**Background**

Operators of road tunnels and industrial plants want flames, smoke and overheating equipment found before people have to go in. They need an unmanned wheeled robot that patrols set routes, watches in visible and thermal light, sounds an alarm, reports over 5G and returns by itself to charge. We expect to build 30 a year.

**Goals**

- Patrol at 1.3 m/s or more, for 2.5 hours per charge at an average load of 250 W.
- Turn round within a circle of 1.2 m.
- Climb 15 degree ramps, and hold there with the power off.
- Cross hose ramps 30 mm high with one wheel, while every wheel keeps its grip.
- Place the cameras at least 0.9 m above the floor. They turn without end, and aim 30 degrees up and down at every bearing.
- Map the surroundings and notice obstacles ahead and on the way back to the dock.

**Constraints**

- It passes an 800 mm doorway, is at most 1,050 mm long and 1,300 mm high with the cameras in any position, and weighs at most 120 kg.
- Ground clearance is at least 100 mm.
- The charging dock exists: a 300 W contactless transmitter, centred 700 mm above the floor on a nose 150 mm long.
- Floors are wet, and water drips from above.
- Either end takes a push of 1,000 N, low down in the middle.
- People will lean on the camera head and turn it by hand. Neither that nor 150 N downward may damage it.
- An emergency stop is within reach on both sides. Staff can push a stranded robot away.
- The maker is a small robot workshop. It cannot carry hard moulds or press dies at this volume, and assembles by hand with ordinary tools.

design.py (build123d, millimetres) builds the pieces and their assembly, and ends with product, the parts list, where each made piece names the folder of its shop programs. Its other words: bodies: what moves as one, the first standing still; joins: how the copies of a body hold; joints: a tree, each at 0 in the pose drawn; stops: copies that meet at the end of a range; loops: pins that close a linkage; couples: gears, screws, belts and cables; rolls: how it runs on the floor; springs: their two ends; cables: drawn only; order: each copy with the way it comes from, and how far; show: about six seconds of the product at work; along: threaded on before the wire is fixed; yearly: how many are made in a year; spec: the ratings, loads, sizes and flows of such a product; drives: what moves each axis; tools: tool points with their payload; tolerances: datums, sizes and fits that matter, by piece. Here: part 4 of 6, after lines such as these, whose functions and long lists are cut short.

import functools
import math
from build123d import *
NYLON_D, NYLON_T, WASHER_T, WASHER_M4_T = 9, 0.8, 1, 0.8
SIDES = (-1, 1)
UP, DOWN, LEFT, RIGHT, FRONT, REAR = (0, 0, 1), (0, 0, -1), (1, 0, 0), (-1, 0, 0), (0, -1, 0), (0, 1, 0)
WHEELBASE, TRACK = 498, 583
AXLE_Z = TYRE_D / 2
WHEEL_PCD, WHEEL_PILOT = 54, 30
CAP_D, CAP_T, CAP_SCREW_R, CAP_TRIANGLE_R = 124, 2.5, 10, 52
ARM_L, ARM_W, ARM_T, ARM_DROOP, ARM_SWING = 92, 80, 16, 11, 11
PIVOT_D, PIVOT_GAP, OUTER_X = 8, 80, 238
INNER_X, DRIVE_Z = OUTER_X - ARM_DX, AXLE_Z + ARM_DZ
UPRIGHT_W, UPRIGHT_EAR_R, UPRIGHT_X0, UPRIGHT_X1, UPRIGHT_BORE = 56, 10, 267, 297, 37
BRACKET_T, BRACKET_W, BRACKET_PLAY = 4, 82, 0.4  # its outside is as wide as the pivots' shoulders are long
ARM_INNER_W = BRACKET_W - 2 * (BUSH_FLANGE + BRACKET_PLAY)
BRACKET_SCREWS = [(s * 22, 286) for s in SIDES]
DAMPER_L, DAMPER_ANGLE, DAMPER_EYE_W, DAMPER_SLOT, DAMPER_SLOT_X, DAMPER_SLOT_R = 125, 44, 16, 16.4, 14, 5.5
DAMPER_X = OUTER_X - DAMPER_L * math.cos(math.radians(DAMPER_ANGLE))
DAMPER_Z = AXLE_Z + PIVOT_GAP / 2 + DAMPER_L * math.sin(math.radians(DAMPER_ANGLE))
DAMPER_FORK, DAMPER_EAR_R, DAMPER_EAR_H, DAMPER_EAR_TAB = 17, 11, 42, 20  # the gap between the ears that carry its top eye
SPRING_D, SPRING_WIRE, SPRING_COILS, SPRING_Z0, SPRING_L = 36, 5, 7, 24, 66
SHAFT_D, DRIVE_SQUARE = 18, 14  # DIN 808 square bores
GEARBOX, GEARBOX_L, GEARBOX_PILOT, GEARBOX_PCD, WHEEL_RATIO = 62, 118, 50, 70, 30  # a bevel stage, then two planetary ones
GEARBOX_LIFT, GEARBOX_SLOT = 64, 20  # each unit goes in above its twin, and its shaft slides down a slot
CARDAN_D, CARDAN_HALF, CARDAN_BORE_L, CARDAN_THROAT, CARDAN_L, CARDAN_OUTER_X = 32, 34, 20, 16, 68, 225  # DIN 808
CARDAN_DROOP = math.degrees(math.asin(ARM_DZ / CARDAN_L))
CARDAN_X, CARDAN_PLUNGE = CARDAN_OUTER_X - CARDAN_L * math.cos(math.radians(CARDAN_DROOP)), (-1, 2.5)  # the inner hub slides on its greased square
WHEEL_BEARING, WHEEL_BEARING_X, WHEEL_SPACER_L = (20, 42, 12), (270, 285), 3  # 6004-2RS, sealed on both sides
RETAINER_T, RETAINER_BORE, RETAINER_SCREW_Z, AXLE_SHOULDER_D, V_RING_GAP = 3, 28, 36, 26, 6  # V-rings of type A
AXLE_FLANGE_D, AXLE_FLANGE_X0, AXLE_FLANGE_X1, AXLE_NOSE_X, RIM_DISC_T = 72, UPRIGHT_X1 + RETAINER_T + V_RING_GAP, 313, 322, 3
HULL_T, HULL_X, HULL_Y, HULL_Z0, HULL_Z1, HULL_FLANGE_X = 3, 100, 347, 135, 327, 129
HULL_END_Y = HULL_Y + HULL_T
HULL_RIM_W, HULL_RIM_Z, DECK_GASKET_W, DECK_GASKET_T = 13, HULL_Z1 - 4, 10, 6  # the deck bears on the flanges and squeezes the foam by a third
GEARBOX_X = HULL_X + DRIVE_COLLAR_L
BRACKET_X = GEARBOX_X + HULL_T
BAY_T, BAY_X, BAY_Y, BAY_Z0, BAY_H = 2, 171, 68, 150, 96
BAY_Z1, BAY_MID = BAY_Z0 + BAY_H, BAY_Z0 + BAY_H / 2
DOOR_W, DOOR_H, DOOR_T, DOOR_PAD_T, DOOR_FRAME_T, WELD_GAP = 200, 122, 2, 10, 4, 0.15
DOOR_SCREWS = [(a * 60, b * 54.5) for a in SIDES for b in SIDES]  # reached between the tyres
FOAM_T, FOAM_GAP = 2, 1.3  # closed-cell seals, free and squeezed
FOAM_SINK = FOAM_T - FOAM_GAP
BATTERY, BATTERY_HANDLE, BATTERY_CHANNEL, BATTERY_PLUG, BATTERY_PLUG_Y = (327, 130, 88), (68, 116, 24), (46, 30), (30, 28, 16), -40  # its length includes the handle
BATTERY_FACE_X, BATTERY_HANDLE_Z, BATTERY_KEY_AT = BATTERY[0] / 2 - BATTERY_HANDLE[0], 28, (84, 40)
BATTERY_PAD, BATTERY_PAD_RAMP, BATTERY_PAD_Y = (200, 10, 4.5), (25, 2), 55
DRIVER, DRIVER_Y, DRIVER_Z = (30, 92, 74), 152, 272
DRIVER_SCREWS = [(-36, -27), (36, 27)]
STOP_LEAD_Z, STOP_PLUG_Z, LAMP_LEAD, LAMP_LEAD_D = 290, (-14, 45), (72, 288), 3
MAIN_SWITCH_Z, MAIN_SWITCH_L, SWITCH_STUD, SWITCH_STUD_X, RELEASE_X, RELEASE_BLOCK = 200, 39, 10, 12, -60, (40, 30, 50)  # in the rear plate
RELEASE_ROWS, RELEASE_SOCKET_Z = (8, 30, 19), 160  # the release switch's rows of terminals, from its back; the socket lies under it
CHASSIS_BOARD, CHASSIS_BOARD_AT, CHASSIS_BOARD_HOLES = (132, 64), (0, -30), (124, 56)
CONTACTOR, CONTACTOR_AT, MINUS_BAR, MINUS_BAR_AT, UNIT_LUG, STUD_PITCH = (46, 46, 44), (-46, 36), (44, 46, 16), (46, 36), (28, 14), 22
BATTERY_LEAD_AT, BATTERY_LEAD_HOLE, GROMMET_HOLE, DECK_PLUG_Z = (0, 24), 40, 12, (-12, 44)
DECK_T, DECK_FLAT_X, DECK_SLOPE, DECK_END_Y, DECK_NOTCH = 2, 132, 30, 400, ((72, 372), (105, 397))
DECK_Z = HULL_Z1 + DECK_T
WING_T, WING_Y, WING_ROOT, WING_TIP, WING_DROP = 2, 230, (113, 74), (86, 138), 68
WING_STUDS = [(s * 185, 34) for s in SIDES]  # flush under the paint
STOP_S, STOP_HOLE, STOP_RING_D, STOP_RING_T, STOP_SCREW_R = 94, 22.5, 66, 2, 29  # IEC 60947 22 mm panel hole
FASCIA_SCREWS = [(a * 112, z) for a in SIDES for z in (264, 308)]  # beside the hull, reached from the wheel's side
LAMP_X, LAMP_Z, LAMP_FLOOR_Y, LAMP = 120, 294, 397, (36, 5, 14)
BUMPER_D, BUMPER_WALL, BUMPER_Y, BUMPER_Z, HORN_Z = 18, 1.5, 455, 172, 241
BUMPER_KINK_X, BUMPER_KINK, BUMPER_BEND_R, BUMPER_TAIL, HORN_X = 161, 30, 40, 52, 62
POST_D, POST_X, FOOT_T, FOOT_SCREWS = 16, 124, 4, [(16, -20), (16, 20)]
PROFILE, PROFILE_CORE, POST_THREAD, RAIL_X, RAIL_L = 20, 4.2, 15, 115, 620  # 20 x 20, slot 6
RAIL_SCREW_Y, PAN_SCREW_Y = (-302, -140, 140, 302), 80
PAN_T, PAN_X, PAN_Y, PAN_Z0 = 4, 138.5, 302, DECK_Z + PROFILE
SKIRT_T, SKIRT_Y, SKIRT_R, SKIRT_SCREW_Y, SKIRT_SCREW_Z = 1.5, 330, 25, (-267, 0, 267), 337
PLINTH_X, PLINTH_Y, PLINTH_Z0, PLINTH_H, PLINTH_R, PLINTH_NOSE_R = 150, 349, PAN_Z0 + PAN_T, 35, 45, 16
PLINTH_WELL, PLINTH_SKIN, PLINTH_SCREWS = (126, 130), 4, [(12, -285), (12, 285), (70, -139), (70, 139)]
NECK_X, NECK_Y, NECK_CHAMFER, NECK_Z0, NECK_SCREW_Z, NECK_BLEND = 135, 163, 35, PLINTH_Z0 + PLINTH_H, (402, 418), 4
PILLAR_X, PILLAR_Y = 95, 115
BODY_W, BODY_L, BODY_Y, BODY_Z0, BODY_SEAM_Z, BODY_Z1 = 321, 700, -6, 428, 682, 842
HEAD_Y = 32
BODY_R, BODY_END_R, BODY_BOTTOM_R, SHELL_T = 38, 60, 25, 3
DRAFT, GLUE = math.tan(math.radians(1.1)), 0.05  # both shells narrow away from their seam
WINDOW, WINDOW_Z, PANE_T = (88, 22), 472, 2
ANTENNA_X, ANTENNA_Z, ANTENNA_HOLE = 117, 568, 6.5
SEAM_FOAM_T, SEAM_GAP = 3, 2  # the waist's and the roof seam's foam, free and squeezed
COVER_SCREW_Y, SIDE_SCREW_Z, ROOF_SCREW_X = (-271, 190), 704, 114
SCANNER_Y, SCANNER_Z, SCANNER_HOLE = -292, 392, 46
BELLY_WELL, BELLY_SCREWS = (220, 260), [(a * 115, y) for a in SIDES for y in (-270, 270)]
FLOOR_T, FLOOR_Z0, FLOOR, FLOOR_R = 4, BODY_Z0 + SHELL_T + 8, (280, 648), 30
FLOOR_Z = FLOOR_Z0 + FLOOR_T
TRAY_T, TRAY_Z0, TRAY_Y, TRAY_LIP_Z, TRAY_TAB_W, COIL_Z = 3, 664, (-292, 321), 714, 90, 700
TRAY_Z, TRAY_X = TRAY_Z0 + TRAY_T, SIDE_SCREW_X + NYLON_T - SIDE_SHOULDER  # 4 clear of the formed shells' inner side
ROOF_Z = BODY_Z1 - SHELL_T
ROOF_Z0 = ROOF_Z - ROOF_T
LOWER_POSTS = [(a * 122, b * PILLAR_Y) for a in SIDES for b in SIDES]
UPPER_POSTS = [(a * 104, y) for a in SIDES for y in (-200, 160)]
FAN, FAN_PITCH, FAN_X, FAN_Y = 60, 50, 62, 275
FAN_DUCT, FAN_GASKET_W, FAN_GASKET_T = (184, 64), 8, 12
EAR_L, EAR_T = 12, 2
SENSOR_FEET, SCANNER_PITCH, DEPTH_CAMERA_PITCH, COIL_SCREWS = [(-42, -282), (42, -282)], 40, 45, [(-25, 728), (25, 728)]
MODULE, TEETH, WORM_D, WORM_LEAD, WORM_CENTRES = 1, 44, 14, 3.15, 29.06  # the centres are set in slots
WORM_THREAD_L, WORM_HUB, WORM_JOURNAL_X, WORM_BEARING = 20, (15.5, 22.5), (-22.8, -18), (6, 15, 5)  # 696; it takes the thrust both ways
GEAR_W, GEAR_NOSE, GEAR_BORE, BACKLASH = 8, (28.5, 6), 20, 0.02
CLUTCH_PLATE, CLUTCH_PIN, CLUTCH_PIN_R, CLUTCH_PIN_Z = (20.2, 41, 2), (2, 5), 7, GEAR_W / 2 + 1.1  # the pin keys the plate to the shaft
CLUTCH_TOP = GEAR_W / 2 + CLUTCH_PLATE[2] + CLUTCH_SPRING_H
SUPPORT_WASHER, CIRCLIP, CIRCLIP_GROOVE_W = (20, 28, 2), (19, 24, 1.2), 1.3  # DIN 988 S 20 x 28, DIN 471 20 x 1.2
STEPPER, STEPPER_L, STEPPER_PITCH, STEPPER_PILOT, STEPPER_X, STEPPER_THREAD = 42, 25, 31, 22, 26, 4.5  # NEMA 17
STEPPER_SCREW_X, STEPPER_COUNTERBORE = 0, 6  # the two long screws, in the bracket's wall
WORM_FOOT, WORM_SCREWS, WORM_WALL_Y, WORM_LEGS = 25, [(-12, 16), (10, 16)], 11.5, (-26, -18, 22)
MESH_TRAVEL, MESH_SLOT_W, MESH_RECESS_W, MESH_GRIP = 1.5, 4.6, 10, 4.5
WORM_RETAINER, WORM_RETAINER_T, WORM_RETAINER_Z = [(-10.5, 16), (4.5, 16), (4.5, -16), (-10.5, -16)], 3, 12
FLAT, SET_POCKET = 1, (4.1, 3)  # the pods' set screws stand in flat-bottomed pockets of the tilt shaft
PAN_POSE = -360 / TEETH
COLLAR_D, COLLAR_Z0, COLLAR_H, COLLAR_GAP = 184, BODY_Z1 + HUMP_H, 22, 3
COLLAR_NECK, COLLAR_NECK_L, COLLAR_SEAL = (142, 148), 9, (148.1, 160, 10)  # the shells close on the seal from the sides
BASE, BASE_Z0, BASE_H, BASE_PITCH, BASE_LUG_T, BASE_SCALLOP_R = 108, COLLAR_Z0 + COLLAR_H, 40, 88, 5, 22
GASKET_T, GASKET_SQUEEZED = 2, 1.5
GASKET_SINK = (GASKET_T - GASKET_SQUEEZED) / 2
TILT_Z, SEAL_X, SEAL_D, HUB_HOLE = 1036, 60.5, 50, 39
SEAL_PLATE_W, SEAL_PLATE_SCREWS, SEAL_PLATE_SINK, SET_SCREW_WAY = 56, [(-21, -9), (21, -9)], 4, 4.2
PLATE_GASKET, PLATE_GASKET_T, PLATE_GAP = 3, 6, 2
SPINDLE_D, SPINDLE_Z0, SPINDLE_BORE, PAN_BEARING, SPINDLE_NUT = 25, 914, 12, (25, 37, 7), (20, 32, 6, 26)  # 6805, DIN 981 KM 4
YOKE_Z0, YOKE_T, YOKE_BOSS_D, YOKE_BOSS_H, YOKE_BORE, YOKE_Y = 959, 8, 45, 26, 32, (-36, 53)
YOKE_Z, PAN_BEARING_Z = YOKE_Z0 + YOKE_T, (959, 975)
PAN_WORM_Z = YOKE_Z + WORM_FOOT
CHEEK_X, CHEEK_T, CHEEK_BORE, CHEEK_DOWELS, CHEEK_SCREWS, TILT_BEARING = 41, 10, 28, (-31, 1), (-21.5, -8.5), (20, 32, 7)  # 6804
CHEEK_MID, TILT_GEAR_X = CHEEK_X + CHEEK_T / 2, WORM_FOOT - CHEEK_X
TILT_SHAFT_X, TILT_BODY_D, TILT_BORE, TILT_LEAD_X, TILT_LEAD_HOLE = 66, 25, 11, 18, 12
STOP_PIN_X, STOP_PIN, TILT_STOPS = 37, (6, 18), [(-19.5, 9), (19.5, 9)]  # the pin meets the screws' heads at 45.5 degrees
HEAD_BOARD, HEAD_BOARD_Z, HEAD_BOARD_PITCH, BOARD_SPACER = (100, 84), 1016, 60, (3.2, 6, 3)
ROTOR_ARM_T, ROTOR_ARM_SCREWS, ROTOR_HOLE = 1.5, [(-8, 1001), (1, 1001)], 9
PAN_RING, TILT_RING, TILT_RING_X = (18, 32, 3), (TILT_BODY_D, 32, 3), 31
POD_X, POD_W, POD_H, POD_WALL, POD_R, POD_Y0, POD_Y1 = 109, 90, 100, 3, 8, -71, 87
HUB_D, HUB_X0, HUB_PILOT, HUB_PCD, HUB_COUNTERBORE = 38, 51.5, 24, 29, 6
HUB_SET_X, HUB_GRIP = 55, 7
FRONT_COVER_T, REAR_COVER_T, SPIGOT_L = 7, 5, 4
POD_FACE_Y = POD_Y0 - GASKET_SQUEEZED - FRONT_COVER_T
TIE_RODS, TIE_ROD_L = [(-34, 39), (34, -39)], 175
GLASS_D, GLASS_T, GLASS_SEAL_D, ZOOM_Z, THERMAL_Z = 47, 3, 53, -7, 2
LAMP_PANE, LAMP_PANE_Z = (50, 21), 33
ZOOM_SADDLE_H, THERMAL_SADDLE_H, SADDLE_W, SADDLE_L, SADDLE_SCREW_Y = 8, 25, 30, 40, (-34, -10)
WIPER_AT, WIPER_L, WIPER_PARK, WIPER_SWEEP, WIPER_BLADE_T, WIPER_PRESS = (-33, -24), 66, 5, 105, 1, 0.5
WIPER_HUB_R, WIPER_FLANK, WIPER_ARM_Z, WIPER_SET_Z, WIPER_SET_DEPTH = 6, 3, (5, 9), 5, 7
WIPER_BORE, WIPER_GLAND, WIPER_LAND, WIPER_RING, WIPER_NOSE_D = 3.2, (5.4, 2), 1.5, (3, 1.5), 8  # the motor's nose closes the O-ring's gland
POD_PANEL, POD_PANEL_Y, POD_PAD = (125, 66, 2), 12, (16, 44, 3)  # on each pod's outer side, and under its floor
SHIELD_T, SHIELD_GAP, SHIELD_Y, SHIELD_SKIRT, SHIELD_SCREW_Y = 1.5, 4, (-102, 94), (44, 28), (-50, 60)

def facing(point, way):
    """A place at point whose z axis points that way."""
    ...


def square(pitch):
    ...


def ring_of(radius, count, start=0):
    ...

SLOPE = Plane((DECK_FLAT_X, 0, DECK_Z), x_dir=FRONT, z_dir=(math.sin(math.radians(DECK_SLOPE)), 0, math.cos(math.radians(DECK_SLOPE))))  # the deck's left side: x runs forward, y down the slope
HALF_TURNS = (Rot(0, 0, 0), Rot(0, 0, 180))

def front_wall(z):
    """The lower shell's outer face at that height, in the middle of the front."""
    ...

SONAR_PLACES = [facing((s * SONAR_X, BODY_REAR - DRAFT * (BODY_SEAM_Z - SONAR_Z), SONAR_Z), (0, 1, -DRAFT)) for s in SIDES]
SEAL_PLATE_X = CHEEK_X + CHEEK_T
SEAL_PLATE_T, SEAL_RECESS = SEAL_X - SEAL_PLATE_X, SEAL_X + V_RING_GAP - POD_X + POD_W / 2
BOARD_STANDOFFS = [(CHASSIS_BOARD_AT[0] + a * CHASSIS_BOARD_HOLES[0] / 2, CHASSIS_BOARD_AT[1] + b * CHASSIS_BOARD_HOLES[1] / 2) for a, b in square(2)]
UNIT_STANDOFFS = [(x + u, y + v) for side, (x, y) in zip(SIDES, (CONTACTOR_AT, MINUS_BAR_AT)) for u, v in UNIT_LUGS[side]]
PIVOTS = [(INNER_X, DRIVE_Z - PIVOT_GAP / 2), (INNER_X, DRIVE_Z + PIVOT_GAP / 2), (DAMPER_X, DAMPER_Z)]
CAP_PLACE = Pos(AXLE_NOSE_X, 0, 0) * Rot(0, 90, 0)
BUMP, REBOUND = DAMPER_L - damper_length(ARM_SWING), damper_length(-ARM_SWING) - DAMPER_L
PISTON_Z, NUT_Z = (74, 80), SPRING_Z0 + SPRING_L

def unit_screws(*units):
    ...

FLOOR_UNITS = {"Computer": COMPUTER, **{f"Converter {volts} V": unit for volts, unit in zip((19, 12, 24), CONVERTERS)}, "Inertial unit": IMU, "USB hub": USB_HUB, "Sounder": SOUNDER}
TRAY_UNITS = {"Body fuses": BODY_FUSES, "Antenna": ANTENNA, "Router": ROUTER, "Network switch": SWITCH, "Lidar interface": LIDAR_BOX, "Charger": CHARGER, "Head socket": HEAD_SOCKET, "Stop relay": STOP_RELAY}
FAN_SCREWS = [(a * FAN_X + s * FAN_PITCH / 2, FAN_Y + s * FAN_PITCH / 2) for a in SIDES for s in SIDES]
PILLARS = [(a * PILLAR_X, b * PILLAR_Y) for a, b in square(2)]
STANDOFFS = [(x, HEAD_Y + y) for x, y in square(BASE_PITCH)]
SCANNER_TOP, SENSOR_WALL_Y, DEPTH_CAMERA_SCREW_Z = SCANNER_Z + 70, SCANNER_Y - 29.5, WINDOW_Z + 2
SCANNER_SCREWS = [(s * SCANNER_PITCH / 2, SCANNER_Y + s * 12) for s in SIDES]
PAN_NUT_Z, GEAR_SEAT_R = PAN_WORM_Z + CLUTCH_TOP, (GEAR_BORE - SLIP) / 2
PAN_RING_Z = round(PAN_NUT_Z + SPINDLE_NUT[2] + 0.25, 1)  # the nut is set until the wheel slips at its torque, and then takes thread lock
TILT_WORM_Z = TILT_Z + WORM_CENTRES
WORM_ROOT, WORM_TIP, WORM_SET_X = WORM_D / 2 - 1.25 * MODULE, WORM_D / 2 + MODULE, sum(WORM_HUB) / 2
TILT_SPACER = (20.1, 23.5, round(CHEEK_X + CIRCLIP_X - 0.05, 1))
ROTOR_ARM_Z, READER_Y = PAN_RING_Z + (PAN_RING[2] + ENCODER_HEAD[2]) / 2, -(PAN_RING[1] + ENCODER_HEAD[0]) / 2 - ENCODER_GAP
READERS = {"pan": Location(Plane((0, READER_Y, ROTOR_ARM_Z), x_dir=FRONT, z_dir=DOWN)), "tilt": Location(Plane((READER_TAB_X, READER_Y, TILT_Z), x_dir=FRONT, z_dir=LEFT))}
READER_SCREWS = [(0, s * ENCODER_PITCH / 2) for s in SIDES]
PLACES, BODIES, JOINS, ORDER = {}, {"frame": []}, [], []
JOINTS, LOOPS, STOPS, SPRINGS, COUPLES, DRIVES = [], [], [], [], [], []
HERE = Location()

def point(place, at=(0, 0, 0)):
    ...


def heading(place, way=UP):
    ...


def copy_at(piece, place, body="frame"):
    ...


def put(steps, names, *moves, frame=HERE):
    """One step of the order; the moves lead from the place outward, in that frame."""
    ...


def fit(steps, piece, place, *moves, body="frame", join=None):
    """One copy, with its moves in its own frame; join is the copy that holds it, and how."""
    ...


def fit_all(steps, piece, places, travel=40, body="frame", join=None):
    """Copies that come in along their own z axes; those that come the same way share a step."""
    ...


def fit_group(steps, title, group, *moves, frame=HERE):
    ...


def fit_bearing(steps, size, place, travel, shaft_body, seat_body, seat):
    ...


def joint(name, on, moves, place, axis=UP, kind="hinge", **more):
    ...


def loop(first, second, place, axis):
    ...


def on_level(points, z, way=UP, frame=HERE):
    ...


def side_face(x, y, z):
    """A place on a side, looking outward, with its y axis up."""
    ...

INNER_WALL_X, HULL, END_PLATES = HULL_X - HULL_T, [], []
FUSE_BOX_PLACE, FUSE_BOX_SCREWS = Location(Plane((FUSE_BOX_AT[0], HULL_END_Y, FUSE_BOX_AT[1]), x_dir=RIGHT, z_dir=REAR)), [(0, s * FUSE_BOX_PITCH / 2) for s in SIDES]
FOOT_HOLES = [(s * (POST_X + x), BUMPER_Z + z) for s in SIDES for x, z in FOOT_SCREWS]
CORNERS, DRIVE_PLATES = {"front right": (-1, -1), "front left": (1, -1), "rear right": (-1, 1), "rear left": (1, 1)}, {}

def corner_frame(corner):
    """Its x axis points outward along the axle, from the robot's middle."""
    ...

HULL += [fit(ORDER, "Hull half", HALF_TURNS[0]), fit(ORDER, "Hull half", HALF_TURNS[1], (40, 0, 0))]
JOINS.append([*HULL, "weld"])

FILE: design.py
for corner, (a, b) in CORNERS.items():
    steps, frame = [], corner_frame(corner)
    collar = fit(ORDER, "Drive collar", frame, (30, 0, 0), join=(HULL[a < 0], "weld"))
    DRIVE_PLATES[corner] = fit(steps, "Drive plate", frame, join=(collar, "weld"))
    fit_all(steps, "Clinch nut M6", [frame * facing((GEARBOX_X, y, z), RIGHT) for y, z in BRACKET_SCREWS], 20, join=(DRIVE_PLATES[corner], "press"))
    fit_group(ORDER, corner + " drive plate", steps, (30, 0, 0), frame=frame)
for name, turn in zip(("Front plate", "Rear plate"), HALF_TURNS):
    steps = []
    END_PLATES.append(fit(steps, name, turn))
    fit_all(steps, "Clinch nut M6", [turn * facing((x, -HULL_Y, z), REAR) for x, z in FOOT_HOLES], 20, join=(END_PLATES[-1], "press"))
    if name == "Rear plate":
        fit_all(steps, "Clinch nut M4", on_level(FUSE_BOX_SCREWS, -HULL_T, DOWN, FUSE_BOX_PLACE), 20, join=(END_PLATES[-1], "press"))
    fit_group(ORDER, name.lower(), steps, (0, -60, 0), frame=turn)
steps = []
BAY_ROOF = fit(steps, "Bay roof", HERE)
fit_all(steps, "Standoff M3x8", on_level(BOARD_STANDOFFS, BAY_Z1 - BAY_T), -60, join=(BAY_ROOF, "press"))
fit_all(steps, "Standoff M4x6", on_level(UNIT_STANDOFFS, BAY_Z1 - BAY_T), -60, join=(BAY_ROOF, "press"))
fit_all(steps, "Standoff M4x12", on_level([BATTERY_KEY_AT], BAY_Z1, DOWN), -60, join=(BAY_ROOF, "press"))  # it stops a battery that is the wrong way round
fit_group(ORDER, "bay roof", steps, (0, 0, -12), (360, 0, 0))
BAY = [BAY_ROOF, fit(ORDER, "Bay floor", HERE, (360, 0, 0))]
DOOR_PLACES = [side_face(s * BAY_X, 0, BAY_MID) for s in SIDES]
JOINS += [[*BAY, "weld"], *([name, half, "weld"] for name in END_PLATES + BAY for half in HULL)]
JOINS += [[name, channel, "weld"] for name in fit_all(ORDER, "Door frame", DOOR_PLACES) for channel in BAY]
HULL_RIM = fit(ORDER, "Hull rim", Pos(0, 0, HULL_RIM_Z), (0, 0, 30))
JOINS += [[HULL_RIM, wall, "weld"] for wall in HULL + END_PLATES]


def fit_grommets(steps, piece, places, sheet):
    for place in places:
        name = copy_at(piece, place)
        put(steps, [name], (0, 0, 20), frame=place)
        JOINS.append([name, sheet, "snap"])


for turn, plate in zip(HALF_TURNS, END_PLATES):
    fit(ORDER, "Stop plug", turn * facing((HULL_X, 0, STOP_LEAD_Z), LEFT), (0, 0, 20))
    fit(ORDER, "Stop plug nut", turn * facing((INNER_WALL_X, 0, STOP_LEAD_Z), RIGHT), (0, 0, 20))
    fit_grommets(ORDER, "Small grommet", [turn * facing((s * LAMP_LEAD[0], -HULL_END_Y, LAMP_LEAD[1]), FRONT) for s in SIDES], plate)
fit_grommets(ORDER, "Large grommet", [Pos(*BATTERY_LEAD_AT, BAY_Z1)], BAY_ROOF)
for end, turn in zip(("front", "rear"), HALF_TURNS):
    steps = []
    fascia = fit(steps, "Fascia", turn)
    for s in SIDES:
        fit(steps, "Lamp", turn * Pos(s * LAMP_X, -LAMP_FLOOR_Y, LAMP_Z), (0, -40, 0), join=(fascia, "glue"))
    fit_group(ORDER, end + " fascia", steps, (0, -80, 0), frame=turn)
    fit_all(ORDER, "Tapping screw", [turn * facing((x, -HULL_Y, z), REAR) for x, z in FASCIA_SCREWS], 25)
RELEASE_SOCKET_PLACE = Location(Plane((RELEASE_X, HULL_END_Y, RELEASE_SOCKET_Z), x_dir=RIGHT, z_dir=REAR))
fit(ORDER, "Release socket", RELEASE_SOCKET_PLACE, (0, 0, 20))
fit(ORDER, "Stop plug nut", RELEASE_SOCKET_PLACE * facing((0, 0, -HULL_T), DOWN), (0, 0, 20))
for piece, x in (("Main switch", 0), ("Release switch", RELEASE_X)):
    place = Location(Plane((x, HULL_END_Y, MAIN_SWITCH_Z), x_dir=RIGHT, z_dir=REAR))
    fit(ORDER, piece, place, (0, 0, -42), (0, 160, 0))
    fit(ORDER, "Panel nut", place, (0, 0, 30))

# Wheel drives and suspension

WHEELS, WHEEL_RATED, WHEEL_PEAK, WHEEL_SPEED = [], 36, 100, 522  # the motor gives 1.27 N m at 3000 rpm, and its 30:1 gearbox passes 94%


def gearmotor_place(corner):
    a, b = CORNERS[corner]
    return corner_frame(corner) * Pos(GEARBOX_X, 0, DRIVE_Z) * Rot(180 * (a * b > 0), 0, 0)


def fit_gearmotor(corner):
    frame, place, flange = corner_frame(corner), gearmotor_place(corner), Pos(GEARBOX_X, 0, DRIVE_Z)
    unit = [copy_at("Wheel gearbox", place), copy_at("Wheel motor", place), copy_at("Gearbox output", frame * flange, corner + " output"), copy_at("Wheel brake", place)]
    put(ORDER, unit, (-HULL_T - 0.5, 0, 0), (0, 0, GEARBOX_LIFT), (-45, 0, 0), (0, 0, 20), (-20, 0, 0), (0, 0, 120), frame=frame)
    steps = []  # MIG welded; the ears are then reamed in line
    bracket = fit(steps, "Suspension bracket", frame)
    for s in SIDES:
        fit(steps, "Damper ear", frame * Pos(DAMPER_X, s * (DAMPER_FORK + BRACKET_T) / 2, DAMPER_Z), (30, 0, 0), join=(bracket, "weld"))
    fit_group(ORDER, corner + " bracket", steps, (150, 0, 0), frame=frame)
    JOINS.append([bracket, DRIVE_PLATES[corner], "glue"])  # flange sealant
    web = BRACKET_X + BRACKET_T
    fit_all(ORDER, "Cap screw M5x16", [frame * facing((web, y, DRIVE_Z + z), LEFT) for y, z in ring_of(GEARBOX_PCD / 2, 4, 45)], 100)
    fit_all(ORDER, "Cap screw M6x12", [frame * facing((web, y, z), LEFT) for y, z in BRACKET_SCREWS], 100)
    joint(corner + " drive", "frame", corner + " output", frame * flange, LEFT)
    DRIVES.append({"joint": corner + " wheel", "by": [unit[0], unit[2]], "rated": WHEEL_RATED, "peak": WHEEL_PEAK, "speed": WHEEL_SPEED, "brake": True})


def fit_cardan(corner):
    frame, droop = corner_frame(corner), Rot(0, CARDAN_DROOP, 0)
    inner, outer = frame * Pos(CARDAN_X, 0, DRIVE_Z), frame * Pos(CARDAN_OUTER_X, 0, AXLE_Z)
    output, hub, inner_cross, shaft, outer_cross, wheel = (f"{corner} {body}" for body in ("output", "inner hub", "inner cross", "cardan", "outer cross", "wheel"))
    hubs = [copy_at("Cardan hub", inner, hub), copy_at("Cardan hub", outer * HALF_TURNS[1], wheel)]
    put(ORDER, [copy_at("Cardan shaft", inner * droop, shaft), copy_at("Cardan cross", inner * droop, inner_cross), copy_at("Cardan cross", outer * droop, outer_cross), *hubs], (100, 0, 0), frame=frame)
    joint(corner + " plunge", output, hub, inner, LEFT, "slide", range=list(CARDAN_PLUNGE))
    joint(corner + " inner yoke", hub, inner_cross, inner, REAR)
    joint(corner + " inner fork", inner_cross, shaft, inner * droop)
    joint(corner + " outer fork", shaft, outer_cross, outer * droop)
    for s in SIDES:
        loop(outer_cross, wheel, outer * Pos(0, s * 12, 0), REAR)
    return outer * HALF_TURNS[1] * Pos(CARDAN_BORE_L / 2 - CARDAN_HALF, 0, DRIVE_SQUARE / 2 + 8)


def fit_bushes(steps, frame, pivots, width, body, seat):
    fit_all(steps, "Pivot bush", [frame * facing((x, s * width / 2, z), (0, s, 0)) for x, z in pivots for s in SIDES], 20, body, (seat, "press"))


def fit_pivot(frame, pivot, inward, body, width):
    """A shoulder screw along y with its head toward the robot's middle, and its nut."""
    x, z = pivot
    fit(ORDER, f"Shoulder screw 8x{width:.0f}", frame * facing((x, inward * width / 2, z), (0, inward, 0)), (0, 0, width + 12), body=body)
    fit(ORDER, "Lock nut M6", frame * facing((x, -inward * width / 2, z), (0, -inward, 0)), (0, 0, 14), body=body)


def upright_steps(corner):
    """The upright with its bearings and the axle, built on the bench."""
    steps, hub, body, wheel = [], corner_frame(corner) * Pos(0, 0, AXLE_Z), corner + " upright", corner + " wheel"
    along = lambda x: hub * side_face(x, 0, 0)
    upright = fit(steps, "Upright", hub, body=body)
    fit_bushes(steps, hub, [(OUTER_X, s * PIVOT_GAP / 2) for s in SIDES], UPRIGHT_W, body, upright)
    rings = [fit_bearing(steps, "6004-2RS", along(WHEEL_BEARING_X[0]), 40, wheel, body, upright)]
    for piece, on in (("Upright spacer", body), ("Axle spacer", wheel)):
        fit(steps, piece, along(WHEEL_BEARING_X[0] + WHEEL_BEARING[2]), (0, 0, 30), body=on)
    rings.append(fit_bearing(steps, "6004-2RS", along(WHEEL_BEARING_X[1]), 30, wheel, body, upright))
    fit(steps, "Bearing retainer", along(UPRIGHT_X1), (0, 0, 20), body=body)
    fit_all(steps, "Retainer screw, thread lock", [hub * facing((UPRIGHT_X1 + RETAINER_T, 0, s * RETAINER_SCREW_Z), LEFT) for s in SIDES], 20, body)
    sealed = []
    axle = fit(sealed, "Axle", hub, body=wheel)
    fit(sealed, "Hub seal", hub * facing((AXLE_FLANGE_X0, 0, 0), RIGHT), (0, 0, 80), body=wheel)
    fit_group(steps, corner + " axle", sealed, (70, 0, 0), frame=hub)
    JOINS.extend([ring, axle, "press"] for ring in rings)
    fit(steps, "Axle nut", hub * facing((WHEEL_BEARING_X[0], 0, 0), RIGHT), (0, 0, 50), body=wheel)
    return steps


def fit_suspension(corner):
    a, b = CORNERS[corner]
    frame, inward, outer_pivots = corner_frame(corner), -a * b, [(OUTER_X, AXLE_Z + s * PIVOT_GAP / 2) for s in SIDES]
    lower, upper, upright, wheel, damper, rod = (f"{corner} {body}" for body in ("lower arm", "upper arm", "upright", "wheel", "damper", "damper rod"))
    at = lambda pivot: frame * Pos(pivot[0], 0, pivot[1])
    set_screw = fit_cardan(corner)
    for body, pivot in zip((lower, upper), PIVOTS):
        steps, place = [], at(pivot) * Rot(0, ARM_DROOP, 0)
        fit_bushes(steps, place, [(0, 0)], ARM_INNER_W, body, fit(steps, "Suspension arm", place, body=body))
        fit_group(ORDER, body, steps, (150, 0, 0), frame=place)
        fit_pivot(frame, pivot, inward, "frame", BRACKET_W + 2 * BRACKET_T)
    fit_group(ORDER, upright, upright_steps(corner), (100, 0, 0), frame=frame)
    fit(ORDER, "Set screw M5x8", set_screw, (0, 0, 12), body=wheel)
    fit_pivot(frame, outer_pivots[0], inward, lower, ARM_W)
    strut = at(outer_pivots[1]) * Rot(0, DAMPER_ANGLE - 90, 0)
    unit = [copy_at("Damper body", strut, damper), copy_at("Damper rod", strut, rod), copy_at("Damper spring", strut * Pos(0, 0, SPRING_Z0), damper)]
    put(ORDER, unit, (0, 0, 150))
    ORDER[-1]["turn"] = {"at": point(strut), "axis": heading(frame, REAR), "angle": 30}  # its top eye swings in between the ears
    fit_pivot(frame, outer_pivots[1], inward, upper, ARM_W)
    fit_pivot(frame, PIVOTS[2], inward, "frame", DAMPER_FORK + 2 * BRACKET_T)
    joint(corner + " suspension", "frame", lower, at(PIVOTS[0]), FRONT, range=[-ARM_SWING, ARM_SWING])
    joint(corner + " upper arm", "frame", upper, at(PIVOTS[1]), FRONT)
    joint(corner + " upright", lower, upright, at(outer_pivots[0]), FRONT)
    joint(corner + " damper", "frame", damper, at(PIVOTS[2]), FRONT)
    joint(corner + " stroke", damper, rod, strut, kind="slide", range=[round(-REBOUND, 2), round(BUMP, 2)])
    joint(corner + " wheel", upright, wheel, frame * Pos(TRACK / 2, 0, AXLE_Z), (a, 0, 0))
    loop(upper, upright, at(outer_pivots[1]), FRONT)
    loop(rod, upper, at(outer_pivots[1]), FRONT)
    STOPS.extend({"joint": corner + " suspension", "at": s * ARM_SWING, "between": unit[:2]} for s in SIDES)
    SPRINGS.append({"copy": unit[2], "from": [rod, point(strut, (0, 0, SPRING_Z0))], "to": [damper, point(strut, (0, 0, NUT_Z))]})


def fit_wheel(corner):
    a, b = CORNERS[corner]
    hub, body = corner_frame(corner) * Pos(0, 0, AXLE_Z), corner + " wheel"
    tyre = copy_at("Tyre", Pos(a * TRACK / 2, b * WHEELBASE / 2, AXLE_Z) * HALF_TURNS[b > 0], body)
    put(ORDER, [tyre, copy_at("Rim", hub * Pos(TRACK / 2, 0, 0), body)], (150, 0, 0), frame=hub)
    fit_all(ORDER, "Wheel bolt, thread lock", [hub * facing((AXLE_FLANGE_X1 + RIM_DISC_T, y, z), LEFT) for y, z in ring_of(WHEEL_PCD / 2, 4, 45)], 60, body)
    fit(ORDER, "Hub cap", hub * CAP_PLACE, (0, 0, 60), body=body)
    fit_all(ORDER, "Button screw M3x8", on_level(ring_of(CAP_SCREW_R, 3, 60), CAP_T, frame=hub * CAP_PLACE), 60, body)
    WHEELS.append([body, tyre])


for corner in CORNERS:
    fit_gearmotor(corner)
DRIVER_PLACES = {corner: Pos(a * INNER_WALL_X, b * DRIVER_Y, DRIVER_Z) * HALF_TURNS[a < 0] for corner, (a, b) in CORNERS.items()}
for place in DRIVER_PLACES.values():
    fit(ORDER, "Servo driver", place, (-HULL_RIM_W - 1, 0, 0), (0, 0, 120))
    fit_all(ORDER, "Button screw M4x8", [place * facing((HULL_T, y, z), LEFT) for y, z in DRIVER_SCREWS], 90)
for corner in CORNERS:
    fit_suspension(corner)

# The chassis' electrics, covers and bumpers

BOARD_T, BOARD_Z, UNIT_Z = 1.6, BAY_Z1 - BAY_T + 8, BAY_Z1 - BAY_T + 6
fit(ORDER, "Chassis board", Pos(*CHASSIS_BOARD_AT, BOARD_Z), (0, 0, 100))
fit_all(ORDER, "Button screw M3x6", on_level(BOARD_STANDOFFS, BOARD_Z + BOARD_T), 100)
fit(ORDER, "Contactor", Pos(*CONTACTOR_AT, UNIT_Z), (0, 0, 100))
fit(ORDER, "Minus bar", Pos(*MINUS_BAR_AT, UNIT_Z), (0, 0, 100))
fit_all(ORDER, "Button screw M4x8", on_level(UNIT_STANDOFFS, UNIT_Z + 3), 100)
fit(ORDER, "Main fuses", FUSE_BOX_PLACE, (0, 0, 100))
fit_all(ORDER, "Button screw M4x10", on_level(FUSE_BOX_SCREWS, 3, frame=FUSE_BOX_PLACE))
fit(ORDER, "Deck gasket", Pos(0, 0, (HULL_RIM_Z + HULL_Z1 - DECK_GASKET_T) / 2), (0, 0, 30), join=(HULL_RIM, "glue"))

steps, STOP_PLACES = [], [turn * SLOPE.location * Pos(0, STOP_S, 0) for turn in HALF_TURNS]
DECK = fit(steps, "Deck", HERE)
fit(steps, "Deck plug", Pos(0, 0, DECK_Z), (0, 0, 30))
fit(steps, "Panel nut", facing((0, 0, HULL_Z1), DOWN), (0, 0, 30))
for turn, place in zip(HALF_TURNS, STOP_PLACES):
    slope = turn * SLOPE.location
    fit_all(steps, "Stud M4x10", on_level(WING_STUDS, 0, DOWN, slope), -20, join=(DECK, "press"))
    fit(steps, "Wing", slope * Pos(0, 0, -DECK_T), (0, 0, -60))
    fit_all(steps, "Lock nut M4", on_level(WING_STUDS, -DECK_T - WING_T, DOWN, slope), 20)
    fit(steps, "Stop ring", place, (0, 0, 30))
    fit_all(steps, "Button screw M3x12", on_level(ring_of(STOP_SCREW_R, 4, 45), STOP_RING_T, frame=place))
    fit_all(steps, "Lock nut M3", on_level(ring_of(STOP_SCREW_R, 4, 45), -DECK_T - WING_T, DOWN, place), 20)
    fit(steps, "Stop guard", place * Pos(0, 0, STOP_RING_T), (0, 0, 30))
    fit(steps, "Stop button", place * Pos(0, 0, STOP_RING_T + 2), (0, 0, 90))
    fit(steps, "Panel nut", place * facing((0, 0, 0), DOWN), (0, 0, 80))
fit_group(ORDER, "deck", steps, (0, 0, 150))
for s in SIDES:
    steps = []
    fit(steps, "Rail", Pos(s * RAIL_X, RAIL_L / 2, DECK_Z + PROFILE / 2) * Rot(90, 0, 0))
    for y in sorted(RAIL_SCREW_Y, key=abs):
        fit(steps, "T-nut", Pos(s * RAIL_X, y, DECK_Z) * Rot(0, 180, 0), (0, math.copysign(RAIL_L / 2 + 10, y) - y, 0))
    for b in SIDES:
        fit(steps, "T-nut", Pos(s * RAIL_X, b * PAN_SCREW_Y, PAN_Z0), (0, b * RAIL_L / 2, 0))
    fit_group(ORDER, ("right", "left")[s > 0] + " rail", steps, (0, 0, 40))
fit_all(ORDER, "Cap screw M5x10", on_level([(s * RAIL_X, y) for s in SIDES for y in RAIL_SCREW_Y], HULL_Z1 - HULL_T, DOWN), 20)

for end, turn in zip(("front", "rear"), HALF_TURNS):  # MIG welded in a jig
    steps, front, kink = [], turn * Pos(0, -BUMPER_Y, 0), math.radians(BUMPER_KINK)
    tail = lambda s, z: front * facing((s * (BUMPER_KINK_X + BUMPER_TAIL * math.cos(kink)), BUMPER_TAIL * math.sin(kink), z), (s * math.cos(kink), math.sin(kink), 0))
    bar, horns = fit(steps, "Bumper bar", front * Pos(0, 0, BUMPER_Z)), []
    for s in SIDES:
        stay = fit(steps, "Bumper stay", front * Pos(s * POST_X, 0, BUMPER_Z) * Rot(0, 90, 0) * Rot(0, 0, 90), (40, 0, 0), join=(bar, "weld"))
        fit(steps, "Bumper foot", turn * Location(Plane((s * POST_X, -HULL_END_Y, BUMPER_Z), x_dir=(s, 0, 0), z_dir=FRONT)), (0, 0, -30), join=(stay, "weld"))
        post = fit(steps, "Bumper post", front * Pos(s * POST_X, 0, (BUMPER_Z + HORN_Z) / 2) * Rot(0, 90, 0), (-40, 0, 0), join=(bar, "weld"))
        horns.append(fit(steps, "Bumper horn", front * Pos(0, 0, HORN_Z) * Rot(0, 180 * (s < 0), 0), (0, 0, 30 * s), join=(post, "weld")))
    for s, horn in zip(SIDES, horns):
        fit_all(steps, "Tube plug", [tail(s, BUMPER_Z)], 20, join=(bar, "press"))
        fit_all(steps, "Tube plug", [tail(s, HORN_Z), front * facing((s * HORN_X, 0, HORN_Z), (-s, 0, 0))], 20, join=(horn, "press"))
    fit_group(ORDER, end + " bumper", steps, (0, -120, 0), frame=turn)
    fit_all(ORDER, "Cap screw M6x12", [turn * facing((x, -HULL_END_Y - FOOT_T, z), FRONT) for x, z in FOOT_HOLES], 140)
for corner in CORNERS:
    fit_wheel(corner)
steps = []
BATTERY_COPY = fit(steps, "Battery", Pos(0, 0, BAY_Z0 + BAY_T))
fit_all(steps, "Battery pad", [Pos(-BATTERY_HANDLE[0] / 2, s * BATTERY_PAD_Y, BAY_Z0 + BAY_T + BATTERY[2]) for s in SIDES], 20, join=(BATTERY_COPY, "glue"))
fit_group(ORDER, "battery", steps, (520, 0, 0))
for k, place in enumerate(DOOR_PLACES):  # each door comes up from below, behind the tyres
    steps, back = [], place * Pos(0, 0, -FOAM_SINK)
    door = fit(steps, "Battery door", place * Pos(0, 0, FOAM_GAP))
    fit(steps, "Door pad", back, (0, 0, -20), join=(fit(steps, "Door gasket", back, (0, 0, -20), join=(door, "glue")), "glue"))
    fit_group(ORDER, f"door {k + 1}", steps, (0, 0, 12), (0, -130, 0), frame=place)
    fit_all(ORDER, "Button screw M4x8", on_level(DOOR_SCREWS, FOAM_GAP + DOOR_T, frame=place))

# Plinth and body

steps = []
fit(steps, "Base pan", HERE)
for x, y in PILLARS:
    fit(steps, "Pillar", Pos(x, y, PLINTH_Z0), (0, 0, 30))
fit_all(steps, "Cap screw M5x16", on_level(PILLARS, PAN_Z0, DOWN))
for turn in HALF_TURNS:
    fit(steps, "Plinth half", turn, (0, 0, 100))
    fit_all(steps, "Tapping screw", on_level(PLINTH_SCREWS, PAN_Z0, DOWN, turn))
for turn in HALF_TURNS:
    fit(steps, "Skirt", turn, (0, 0, -40))
for turn in HALF_TURNS:
    fit(steps, "Skirt strip", turn, (30, 0, 0))
    fit_all(steps, "Button screw M4x8", [turn * facing((PAN_X + 2 * SKIRT_T, y, SKIRT_SCREW_Z), LEFT) for y in SKIRT_SCREW_Y])
fit_group(ORDER, "plinth", steps, (0, 0, 60))
for piece, z in (("Washer M5", PLINTH_Z0), ("Button screw M5x10", PLINTH_Z0 + WASHER_T)):
    fit_all(ORDER, piece, on_level([(a * RAIL_X, b * PAN_SCREW_Y) for a, b in square(2)], z), 100)
fit(ORDER, "Neck", HERE, (0, 0, 70))
fit_all(ORDER, "Cap screw M4x16", [facing((a * (PILLAR_X + PROFILE / 2 + 8.1), b * PILLAR_Y, z), (a, 0, 0)) for a, b in square(2) for z in NECK_SCREW_Z], 60)


def side_screws(x):
    return [side_face(s * x, y, SIDE_SCREW_Z) for s in SIDES for y in COVER_SCREW_Y]


def fit_units(steps, units, plate, z, under):
    screws = unit_screws(*units.values())
    fit_all(steps, "Clinch nut M4", on_level(screws, under, DOWN), 20, join=(plate, "press"))
    for name, unit in units.items():
        fit(steps, name, Pos(*unit[0], z), (0, 0, 100))
    fit_all(steps, "Button screw M4x8", on_level(screws, z + EAR_T), 100)


steps, sensors, shell = [], [], []
FLOOR_PLATE = fit(steps, "Floor plate", HERE)
fit_all(steps, "Standoff M4x12", on_level(BELLY_SCREWS, FLOOR_Z, DOWN), -30, join=(FLOOR_PLATE, "press"))
fit_units(steps, FLOOR_UNITS, FLOOR_PLATE, FLOOR_Z, FLOOR_Z0)
fit(sensors, "Sensor bracket", HERE)
fit(sensors, "Laser scanner", Pos(0, SCANNER_Y, 0), (0, 0, -60))
fit_all(sensors, "Button screw M3x8", on_level(SCANNER_SCREWS, SCANNER_TOP + 4))
fit(sensors, "Depth camera", Pos(0, SENSOR_WALL_Y, WINDOW_Z), (0, -30, 0))
fit_all(sensors, "Button screw M3x8", [facing((s * DEPTH_CAMERA_PITCH / 2, SENSOR_WALL_Y + 4, DEPTH_CAMERA_SCREW_Z), REAR) for s in SIDES], 70)
fit_group(steps, "front sensors", sensors, (0, 0, 80))
fit_all(steps, "Button screw M4x8", on_level(SENSOR_FEET, FLOOR_Z + 4), 60)
fit_all(steps, "Fan", [Pos(s * FAN_X, FAN_Y, FLOOR_Z) for s in SIDES], 60)
fit_all(steps, "Cap screw M4x30", on_level(FAN_SCREWS, FLOOR_Z + 25), 100)
fit_all(steps, "Lower post", on_level(LOWER_POSTS, FLOOR_Z), 120)
fit_all(steps, "Cap screw M5x16", on_level(LOWER_POSTS, FLOOR_Z0, DOWN))
fit(steps, "Fan gasket", Pos(0, FAN_Y, (FLOOR_Z0 + BODY_Z0 + SHELL_T - FAN_GASKET_T) / 2), (0, 0, -30), join=(FLOOR_PLATE, "glue"))
LOWER_SHELL = fit(shell, "Lower shell", HERE)
fit(shell, "Sensor pane", front_wall(WINDOW_Z).location * Pos(0, 0, -SHELL_T - GLUE - PANE_T), (0, 0, -40), join=(LOWER_SHELL, "glue"))
for name, place, out in (("Left lower strip", HERE, 1), ("Right lower strip", HERE, -1), *(("Upper strip", Pos(0, BODY_Y, 0) * turn * Pos(0, -BODY_Y, 0), 1) for turn in HALF_TURNS)):
    fit(shell, name, place, (out * 200, 0, 0), join=(LOWER_SHELL, "glue"))
ANTENNA_PLACES = [front_wall(ANTENNA_Z).location * Pos(s * ANTENNA_X, 0, 0) for s in SIDES]
fit_all(shell, "Antenna socket", ANTENNA_PLACES)

fit_all(shell, "Antenna nut", [place * facing((0, 0, -SHELL_T), DOWN) for place in ANTENNA_PLACES])
fit_all(shell, "Ultrasonic sensor", SONAR_PLACES, join=(LOWER_SHELL, "glue"))
fit(shell, "Waist seal", Pos(0, BODY_Y, BODY_SEAM_Z - (SEAM_FOAM_T - SEAM_GAP) / 2), (0, 0, 20), join=(LOWER_SHELL, "glue"))
fit_group(steps, "lower shell", shell, (0, 0, -320))
fit_all(steps, "Button screw M4x10", on_level(BELLY_SCREWS, BODY_Z0, DOWN), 60)
fit_group(ORDER, "lower body", steps, (0, 0, 80))
fit_all(ORDER, "Cap screw M5x16", on_level(PILLARS, FLOOR_Z), 280)

steps = []
TRAY = fit(steps, "Tray", HERE)
fit_units(steps, TRAY_UNITS, TRAY, TRAY_Z, TRAY_Z0)
fit(steps, "Charging coil", Pos(0, TRAY_Y[1], COIL_Z), (0, 30, 0))
fit_all(steps, "Button screw M4x8", [facing((x, TRAY_Y[1] - TRAY_T, z), FRONT) for x, z in COIL_SCREWS])
fit_all(steps, "Upper post", on_level(UPPER_POSTS, TRAY_Z), 80)
fit_all(steps, "Cap screw M5x16", on_level(UPPER_POSTS, TRAY_Z0, DOWN))
fit_group(ORDER, "tray", steps, (0, 0, 80))
fit_all(ORDER, "Cap screw M5x16", on_level(LOWER_POSTS, TRAY_Z), 180)
fit_all(ORDER, "Lip pad", side_screws(TRAY_X), 20, join=(TRAY, "glue"))

steps = []
fit_grommets(steps, "Roof grommet", [Pos(0, HEAD_Y, ROOF_Z)], fit(steps, "Roof plate", HERE))
fit_all(steps, "Head standoff", on_level(STANDOFFS, ROOF_Z), 80)
fit_all(steps, "Cap screw M6x16", on_level(STANDOFFS, ROOF_Z0, DOWN))
fit_group(ORDER, "roof", steps, (0, 0, 40))
fit_all(ORDER, "Sunk screw M5x16", on_level(UPPER_POSTS, ROOF_Z), 100)

steps = []  # a bed of sealant bonds the collar under the head's base
COLLAR = fit(steps, "Collar", Pos(0, HEAD_Y, COLLAR_Z0), (0, 0, -30), join=(fit(steps, "Head base", Pos(0, HEAD_Y, 0)), "glue"))
fit(steps, "Collar seal", Pos(0, HEAD_Y, COLLAR_Z0 + COLLAR_GAP - COLLAR_SEAL[2]), (0, 0, -20), join=(COLLAR, "glue"))
fit_group(ORDER, "head base", steps, (0, 0, 100))
fit_all(ORDER, "Cap screw M6x16", on_level(STANDOFFS, BASE_Z0 + BASE_LUG_T), 90)

# The head

POST = Pos(0, HEAD_Y, 0)
HEAD = POST * Rot(0, 0, PAN_POSE)
TILT = HEAD * Pos(0, 0, TILT_Z)
PAN_MOTOR = HEAD * Pos(0, WORM_CENTRES, PAN_WORM_Z)
TILT_MOTOR = HEAD * Location(Plane((TILT_GEAR_X, 0, TILT_WORM_Z), x_dir=REAR, z_dir=LEFT))
HEAD_BOARD_Y = YOKE_Y[0] - BOARD_SPACER[2]
HEAD_BOARD_PLACE = HEAD * Pos(0, HEAD_BOARD_Y, HEAD_BOARD_Z) * Rot(90, 0, 0)
PODS = {s: TILT * Pos(s * POD_X, 0, 0) for s in SIDES}
POD_FACES = {s: PODS[s] * Pos(0, POD_FACE_Y, 0) * Rot(90, 0, 0) for s in SIDES}


def worm_drive(axis, place, wheel, speed):
    """A stepper with its worm and bracket; it rides on the yoke."""
    steps, motor, body = [], [], axis + " worm"
    bracket = fit(steps, "Worm bracket", place, body="yoke")
    seat = place * facing((WORM_JOURNAL_X[1], 0, 0), RIGHT)
    end = seat * Pos(0, 0, WORM_BEARING[2])
    fit_bearing(steps, 696, seat, -60, body, "yoke", bracket)
    fit(steps, "Worm retainer", place * side_face(WORM_LEGS[1], 0, 0) * Rot(0, 180, 0), (-30, 0, 0), body="yoke")
    fit_all(steps, "Button screw M3x12", [place * facing((WORM_LEGS[0], 0, s * WORM_RETAINER_Z), RIGHT) for s in SIDES], body="yoke")
    unit = [copy_at("Stepper", place, "yoke"), copy_at("Stepper shaft", place, body)]
    put(motor, unit)
    worm = fit(motor, "Worm", place, (-30, 0, 0), body=body)
    fit_group(steps, axis + " motor", motor, (70, 0, 0), frame=place)
    for piece, x, a in (("Button screw M3x8", WORM_LEGS[2], -1), ("Cap screw M3x30", STEPPER_SCREW_X, 1)):
        fit_all(steps, piece, [place * facing((x, a * STEPPER_PITCH / 2, b * STEPPER_PITCH / 2), RIGHT) for b in SIDES], 60, "yoke")
    fit(steps, "Worm washer", end, (0, 0, 20), body=body)
    fit(steps, "Worm screw, thread lock", end * Pos(0, 0, WASHER_T), (0, 0, 20), body=body)
    fit(steps, "Set screw M3x4", place * Pos(WORM_SET_X, 0, 6), (0, 0, 30), body=body)  # last, so that the motor's shaft bears no thrust
    joint(body, "yoke", body, place, LEFT)
    COUPLES.append({"follows": body, "drive": axis, "ratio": -TEETH, "between": [worm, wheel]})
    DRIVES.append({"joint": axis, "by": unit, "rated": 2, "peak": 2.5, "speed": speed})  # the worm runs in lithium grease, at 32 to 40% efficiency
    return steps


def fit_clutch(steps, place, shaft, body):
    """A worm wheel on its shaft, then the pin, the keyed plate and the disc spring."""
    wheel = fit(steps, "Worm wheel", place, (0, 0, 70), body=body)
    fit(steps, "Clutch pin", place * facing((0, CLUTCH_PIN_R, CLUTCH_PIN_Z), REAR), (0, 0, 30), body=body, join=(shaft, "press"))
    fit(steps, "Clutch plate", place * Pos(0, 0, GEAR_W / 2), (0, 0, 60), body=body)
    fit(steps, "Clutch spring", place * Pos(0, 0, GEAR_W / 2 + CLUTCH_PLATE[2]), (0, 0, 60), body=body)
    return wheel


def pod_steps(s):
    """A camera pod with its hub: the thermal one on the left, the zoom one on the right."""
    steps, cover, pod, face = [], [], PODS[s], POD_FACES[s]
    side, kind, window_z, saddle_h = ("Left", "Thermal", THERMAL_Z, THERMAL_SADDLE_H) if s > 0 else ("Right", "Zoom", ZOOM_Z, ZOOM_SADDLE_H)
    on = {"body": "pods"}
    hub, floor = TILT * side_face(s * (POD_X - POD_W / 2), 0, 0), POD_WALL - POD_H / 2
    tube = fit(steps, side + " pod tube", pod, **on)
    fit(steps, "Pod panel", pod * side_face(s * POD_W / 2, POD_PANEL_Y, 0), (0, 0, 20), join=(tube, "glue"), **on)
    fit(steps, "Pod hub", hub, (0, 0, -20), **on)
    fit_all(steps, "Cap screw M3x10", on_level(ring_of(HUB_PCD / 2, 4, 45), -HUB_GRIP, DOWN, hub), **on)
    fit(steps, "Tilt seal", hub * facing((0, 0, 0), DOWN), (0, 0, 20), **on)
    fit(steps, kind + " saddle", pod * Pos(0, sum(SADDLE_SCREW_Y) / 2, floor), (0, -100, 0), **on)
    fit(steps, kind + " camera", pod, (0, -120, 0), **on)
    fit(steps, "Pod pad", pod * Pos(0, sum(SADDLE_SCREW_Y) / 2, -POD_H / 2), (0, 0, -20), join=(tube, "glue"), **on)
    for piece, z in (("Sealing washer", 0), ("Button screw M4x40" if s > 0 else "Button screw M4x20", NYLON_T)):
        fit_all(steps, piece, on_level([(0, y) for y in SADDLE_SCREW_Y], -POD_H / 2 - POD_PAD[2] - z, DOWN, pod), 50, **on)
    plate = fit(cover, kind + " cover", face, **on)
    seal = fit(cover, "Window seal", face * Pos(0, window_z, -GLASS_T), (0, 0, 20), join=(plate, "glue"), **on)
    fit(cover, kind + " window", face * Pos(0, window_z, -GLASS_T), (0, 0, 20), join=(seal, "glue"), **on)
    if s < 0:
        lamp, wiper = face * Pos(0, LAMP_PANE_Z, -GLASS_T), face * Pos(*WIPER_AT) * Rot(0, 0, WIPER_PARK)
        fit(cover, "Lamp pane", lamp, (0, 0, 20), join=(plate, "glue"), **on)
        unit = [copy_at("Infrared lamp", lamp, "pods"), *(copy_at("Lamp lens", lamp * Pos(k * 15, 0, 0), "pods") for k in SIDES)]
        put(cover, unit, (0, 0, -20), frame=lamp)
        JOINS.append([unit[0], plate, "glue"])
        fit(cover, "Wiper seal", wiper * Pos(0, 0, -WIPER_LAND - WIPER_GLAND[1] / 2), (0, 0, -20), **on)
        unit = [copy_at("Wiper motor", wiper, "pods"), copy_at("Wiper shaft", wiper, "wiper")]
        put(cover, unit, (0, 0, -30), frame=wiper)
        JOINS.append([unit[0], plate, "glue"])
        arm = []
        blade_holder = fit(arm, "Wiper arm", wiper, body="wiper")
        fit(arm, "Wiper blade", wiper, (0, 0, -20), body="wiper", join=(blade_holder, "glue"))
        fit_group(cover, "wiper", arm, (0, 0, 20), frame=wiper)
        fit(cover, "Set screw M3x4", wiper * facing((0, -5, WIPER_SET_Z), FRONT), (0, 0, 30), body="wiper")
        joint("wiper", "pods", "wiper", wiper, DOWN, range=[0, WIPER_SWEEP])
        DRIVES.append({"joint": "wiper", "by": unit, "rated": 0.1, "peak": 0.3, "speed": 120})
    fit(cover, "Pod gasket", face * Pos(0, 0, GASKET_SINK - FRONT_COVER_T), (0, 0, -60), **on)
    fit_all(cover, "Tie rod", [pod * facing((x, POD_FACE_Y + 4 + TIE_ROD_L, z), REAR) for x, z in TIE_RODS], 60, **on)
    fit_group(steps, kind.lower() + " cover", cover, (0, 0, 200), frame=face)
    fit_all(steps, "Shield spacer", on_level([(0, y) for y in SHIELD_SCREW_Y], POD_H / 2, frame=pod), **on)
    fit(steps, side + " sunshield", pod, (0, 0, 70), **on)
    fit_all(steps, "Button screw M3x10", on_level([(0, y) for y in SHIELD_SCREW_Y], POD_H / 2 + SHIELD_GAP + SHIELD_T, frame=pod), **on)
    return steps


def close_pod(steps, s):
    """The rear cover goes on once the leads are drawn through the tilt shaft and plugged in."""
    rear_y = POD_Y1 + GASKET_SQUEEZED + REAR_COVER_T
    rear = PODS[s] * Pos(0, rear_y, 0) * HALF_TURNS[1] * Rot(90, 0, 0)
    fit(steps, "Pod gasket", rear * Pos(0, 0, GASKET_SINK - REAR_COVER_T), (0, 0, 30), body="pods")
    fit(steps, "Rear cover", rear, (0, 0, 30), body="pods")
    for piece, y in (("Sealing washer", rear_y), ("Lock nut M4", rear_y + NYLON_T)):
        fit_all(steps, piece, [PODS[s] * facing((x, y, z), REAR) for x, z in TIE_RODS], body="pods")


head, on = [], {"body": "yoke"}
YOKE = fit(head, "Yoke plate", HEAD, **on)
fit_all(head, "Dowel 4x16", on_level([(s * CHEEK_MID, y) for s in SIDES for y in CHEEK_DOWELS], YOKE_Z0, frame=HEAD), join=(YOKE, "press"), **on)
fit_bearing(head, 6805, POST * Pos(0, 0, PAN_BEARING_Z[1]), -40, "frame", "yoke", YOKE)
for piece, body in (("Yoke spacer", "yoke"), ("Spindle spacer", "frame")):
    fit(head, piece, POST * Pos(0, 0, PAN_BEARING_Z[0] + PAN_BEARING[2]), (0, 0, -30), body=body)
fit_bearing(head, 6805, POST * Pos(0, 0, PAN_BEARING_Z[0]), -20, "frame", "yoke", YOKE)
SPINDLE = fit(head, "Pan spindle", POST, (0, 0, -70))
PAN_WHEEL = fit_clutch(head, POST * Pos(0, 0, PAN_WORM_Z), SPINDLE, "frame")
fit(head, "Spindle nut", POST * Pos(0, 0, PAN_NUT_Z), (0, 0, 20))
fit(head, "Pan encoder ring", POST * Pos(0, 0, PAN_RING_Z), (0, 0, 20), join=(SPINDLE, "glue"))
SLIP_RING = [copy_at("Slip ring stator", POST), copy_at("Slip ring rotor", HEAD, "yoke")]
put(head, SLIP_RING, (0, 0, 40))
JOINS.append([SLIP_RING[0], SPINDLE, "glue"])
joint("pan", "frame", "yoke", POST * Pos(0, 0, YOKE_Z0))
fit_group(head, "pan drive", worm_drive("pan", PAN_MOTOR, PAN_WHEEL, 60), (0, 60, 0), frame=HEAD)
MESH_FIXINGS = (("Washer M4", MESH_GRIP), ("Button screw M4x12", MESH_GRIP + WASHER_M4_T))
for piece, depth in MESH_FIXINGS:
    fit_all(head, piece, on_level(WORM_SCREWS, -WORM_FOOT - depth, DOWN, PAN_MOTOR), 70, **on)

steps = []
TILT_SHAFT = fit(steps, "Tilt shaft", TILT, body="pods")
place = TILT * side_face(TILT_GEAR_X, 0, 0)
TILT_WHEEL = fit_clutch(steps, place, TILT_SHAFT, "pods")
fit(steps, "Support washer", place * Pos(0, 0, CLUTCH_TOP), (0, 0, 60), body="pods")
fit(steps, "Circlip", place * Pos(0, 0, CLUTCH_TOP + SUPPORT_WASHER[2]), (0, 0, 60), body="pods", join=(TILT_SHAFT, "snap"))
fit(steps, "Tilt spacer", TILT * side_face(-CHEEK_X, 0, 0) * Pos(0, 0, -TILT_SPACER[2]), (0, 0, 60), body="pods")
fit(steps, "Tilt encoder ring", TILT * side_face(TILT_RING_X - TILT_RING[2] / 2, 0, 0), (0, 0, 50), body="pods", join=(TILT_SHAFT, "glue"))
fit(steps, "Stop pin", TILT * Pos(STOP_PIN_X, 0, TILT_BORE / 2), (0, 0, 30), body="pods", join=(TILT_SHAFT, "press"))
fit(steps, "Lead bush", TILT * Pos(TILT_LEAD_X, 0, TILT_BODY_D / 2), (0, 0, 30), body="pods", join=(TILT_SHAFT, "glue"))
for side, s in (("Right", -1), ("Left", 1)):
    plate = []
    fit_bearing(plate, 6804, TILT * side_face(s * CHEEK_X, 0, 0), -20, "pods", "yoke", fit(plate, side + " cheek", HEAD, **on))
    place = TILT * side_face(s * SEAL_PLATE_X, 0, 0)
    closure = fit(plate, "Seal plate", place, (0, 0, 20), **on)
    fit(plate, "Plate gasket", place * Pos(0, 0, SEAL_PLATE_T - PLATE_GASKET_T), (0, 0, 20), join=(closure, "glue"), **on)
    fit_all(plate, "Cap screw M3x10", on_level(SEAL_PLATE_SCREWS, SEAL_PLATE_SINK - CHEEK_T, DOWN, place), **on)
    if s > 0:
        fit_all(plate, "Cap screw M5x8", [TILT * facing((CHEEK_X, y, z), RIGHT) for y, z in TILT_STOPS], **on)
        carrier = fit(plate, "Rotor arm", HEAD, (-30, 0, 0), **on)
        fit_all(plate, "Button screw M3x6", [HEAD * facing((CHEEK_X - ROTOR_ARM_T, y, z), RIGHT) for y, z in ROTOR_ARM_SCREWS], 60, **on)
        JOINS.append([SLIP_RING[1], fit(plate, "Rotor grommet", HEAD * Pos(0, 0, ROTOR_ARM_Z + ROTOR_ARM_T), (0, 0, 20), join=(carrier, "snap"), **on), "press"])
        for reader in READERS.values():
            fit(plate, "Encoder head", HEAD * reader, (30, 0, 0), **on)
            fit_all(plate, "Button screw M3x6", on_level(READER_SCREWS, -ROTOR_ARM_T, DOWN, HEAD * reader), **on)
    fit_group(steps, side.lower() + " cheek", plate, (s * 100, 0, 0), frame=HEAD)
joint("tilt", "yoke", "pods", TILT, RIGHT, range=[-45, 45])  # the stops' limit; by the absolute encoders, the controller allows 40 each way
fit_group(steps, "tilt drive", worm_drive("tilt", TILT_MOTOR, TILT_WHEEL, 40), (0, 0, 60))
for piece, depth in MESH_FIXINGS:
    fit_all(steps, piece, on_level(WORM_SCREWS, -WORM_FOOT - depth, DOWN, TILT_MOTOR), **on)
fit_group(head, "tilt axis", steps, (0, 0, 80))
fit_all(head, "Sunk screw M4x16", on_level([(s * CHEEK_MID, y) for s in SIDES for y in CHEEK_SCREWS], YOKE_Z0, DOWN, HEAD), 70, **on)
HEAD_BOARD_SCREWS = [(a * CHEEK_MID, b * HEAD_BOARD_PITCH / 2) for a, b in square(2)]
fit_all(head, "Board spacer", on_level(HEAD_BOARD_SCREWS, -BOARD_SPACER[2], frame=HEAD_BOARD_PLACE), **on)  # they keep the solder joints off the cheeks
fit(head, "Head board", HEAD_BOARD_PLACE, (0, 0, 30), **on)
fit_all(head, "Button screw M3x12", on_level(HEAD_BOARD_SCREWS, BOARD_T, frame=HEAD_BOARD_PLACE), **on)
for side, s in (("right", -1), ("left", 1)):
    fit_group(head, side + " pod", pod_steps(s), (s * 30, 0, 0), frame=HEAD)
    fit(head, "Set screw M4x10", TILT * Pos(s * HUB_SET_X, 0, TILT_BEARING[0] / 2 - SET_POCKET[1] + 10), (0, 0, 60), body="pods")
    close_pod(head, s)
steps = []
HEAD_SHELL = fit(steps, "Head shell", HEAD, **on)
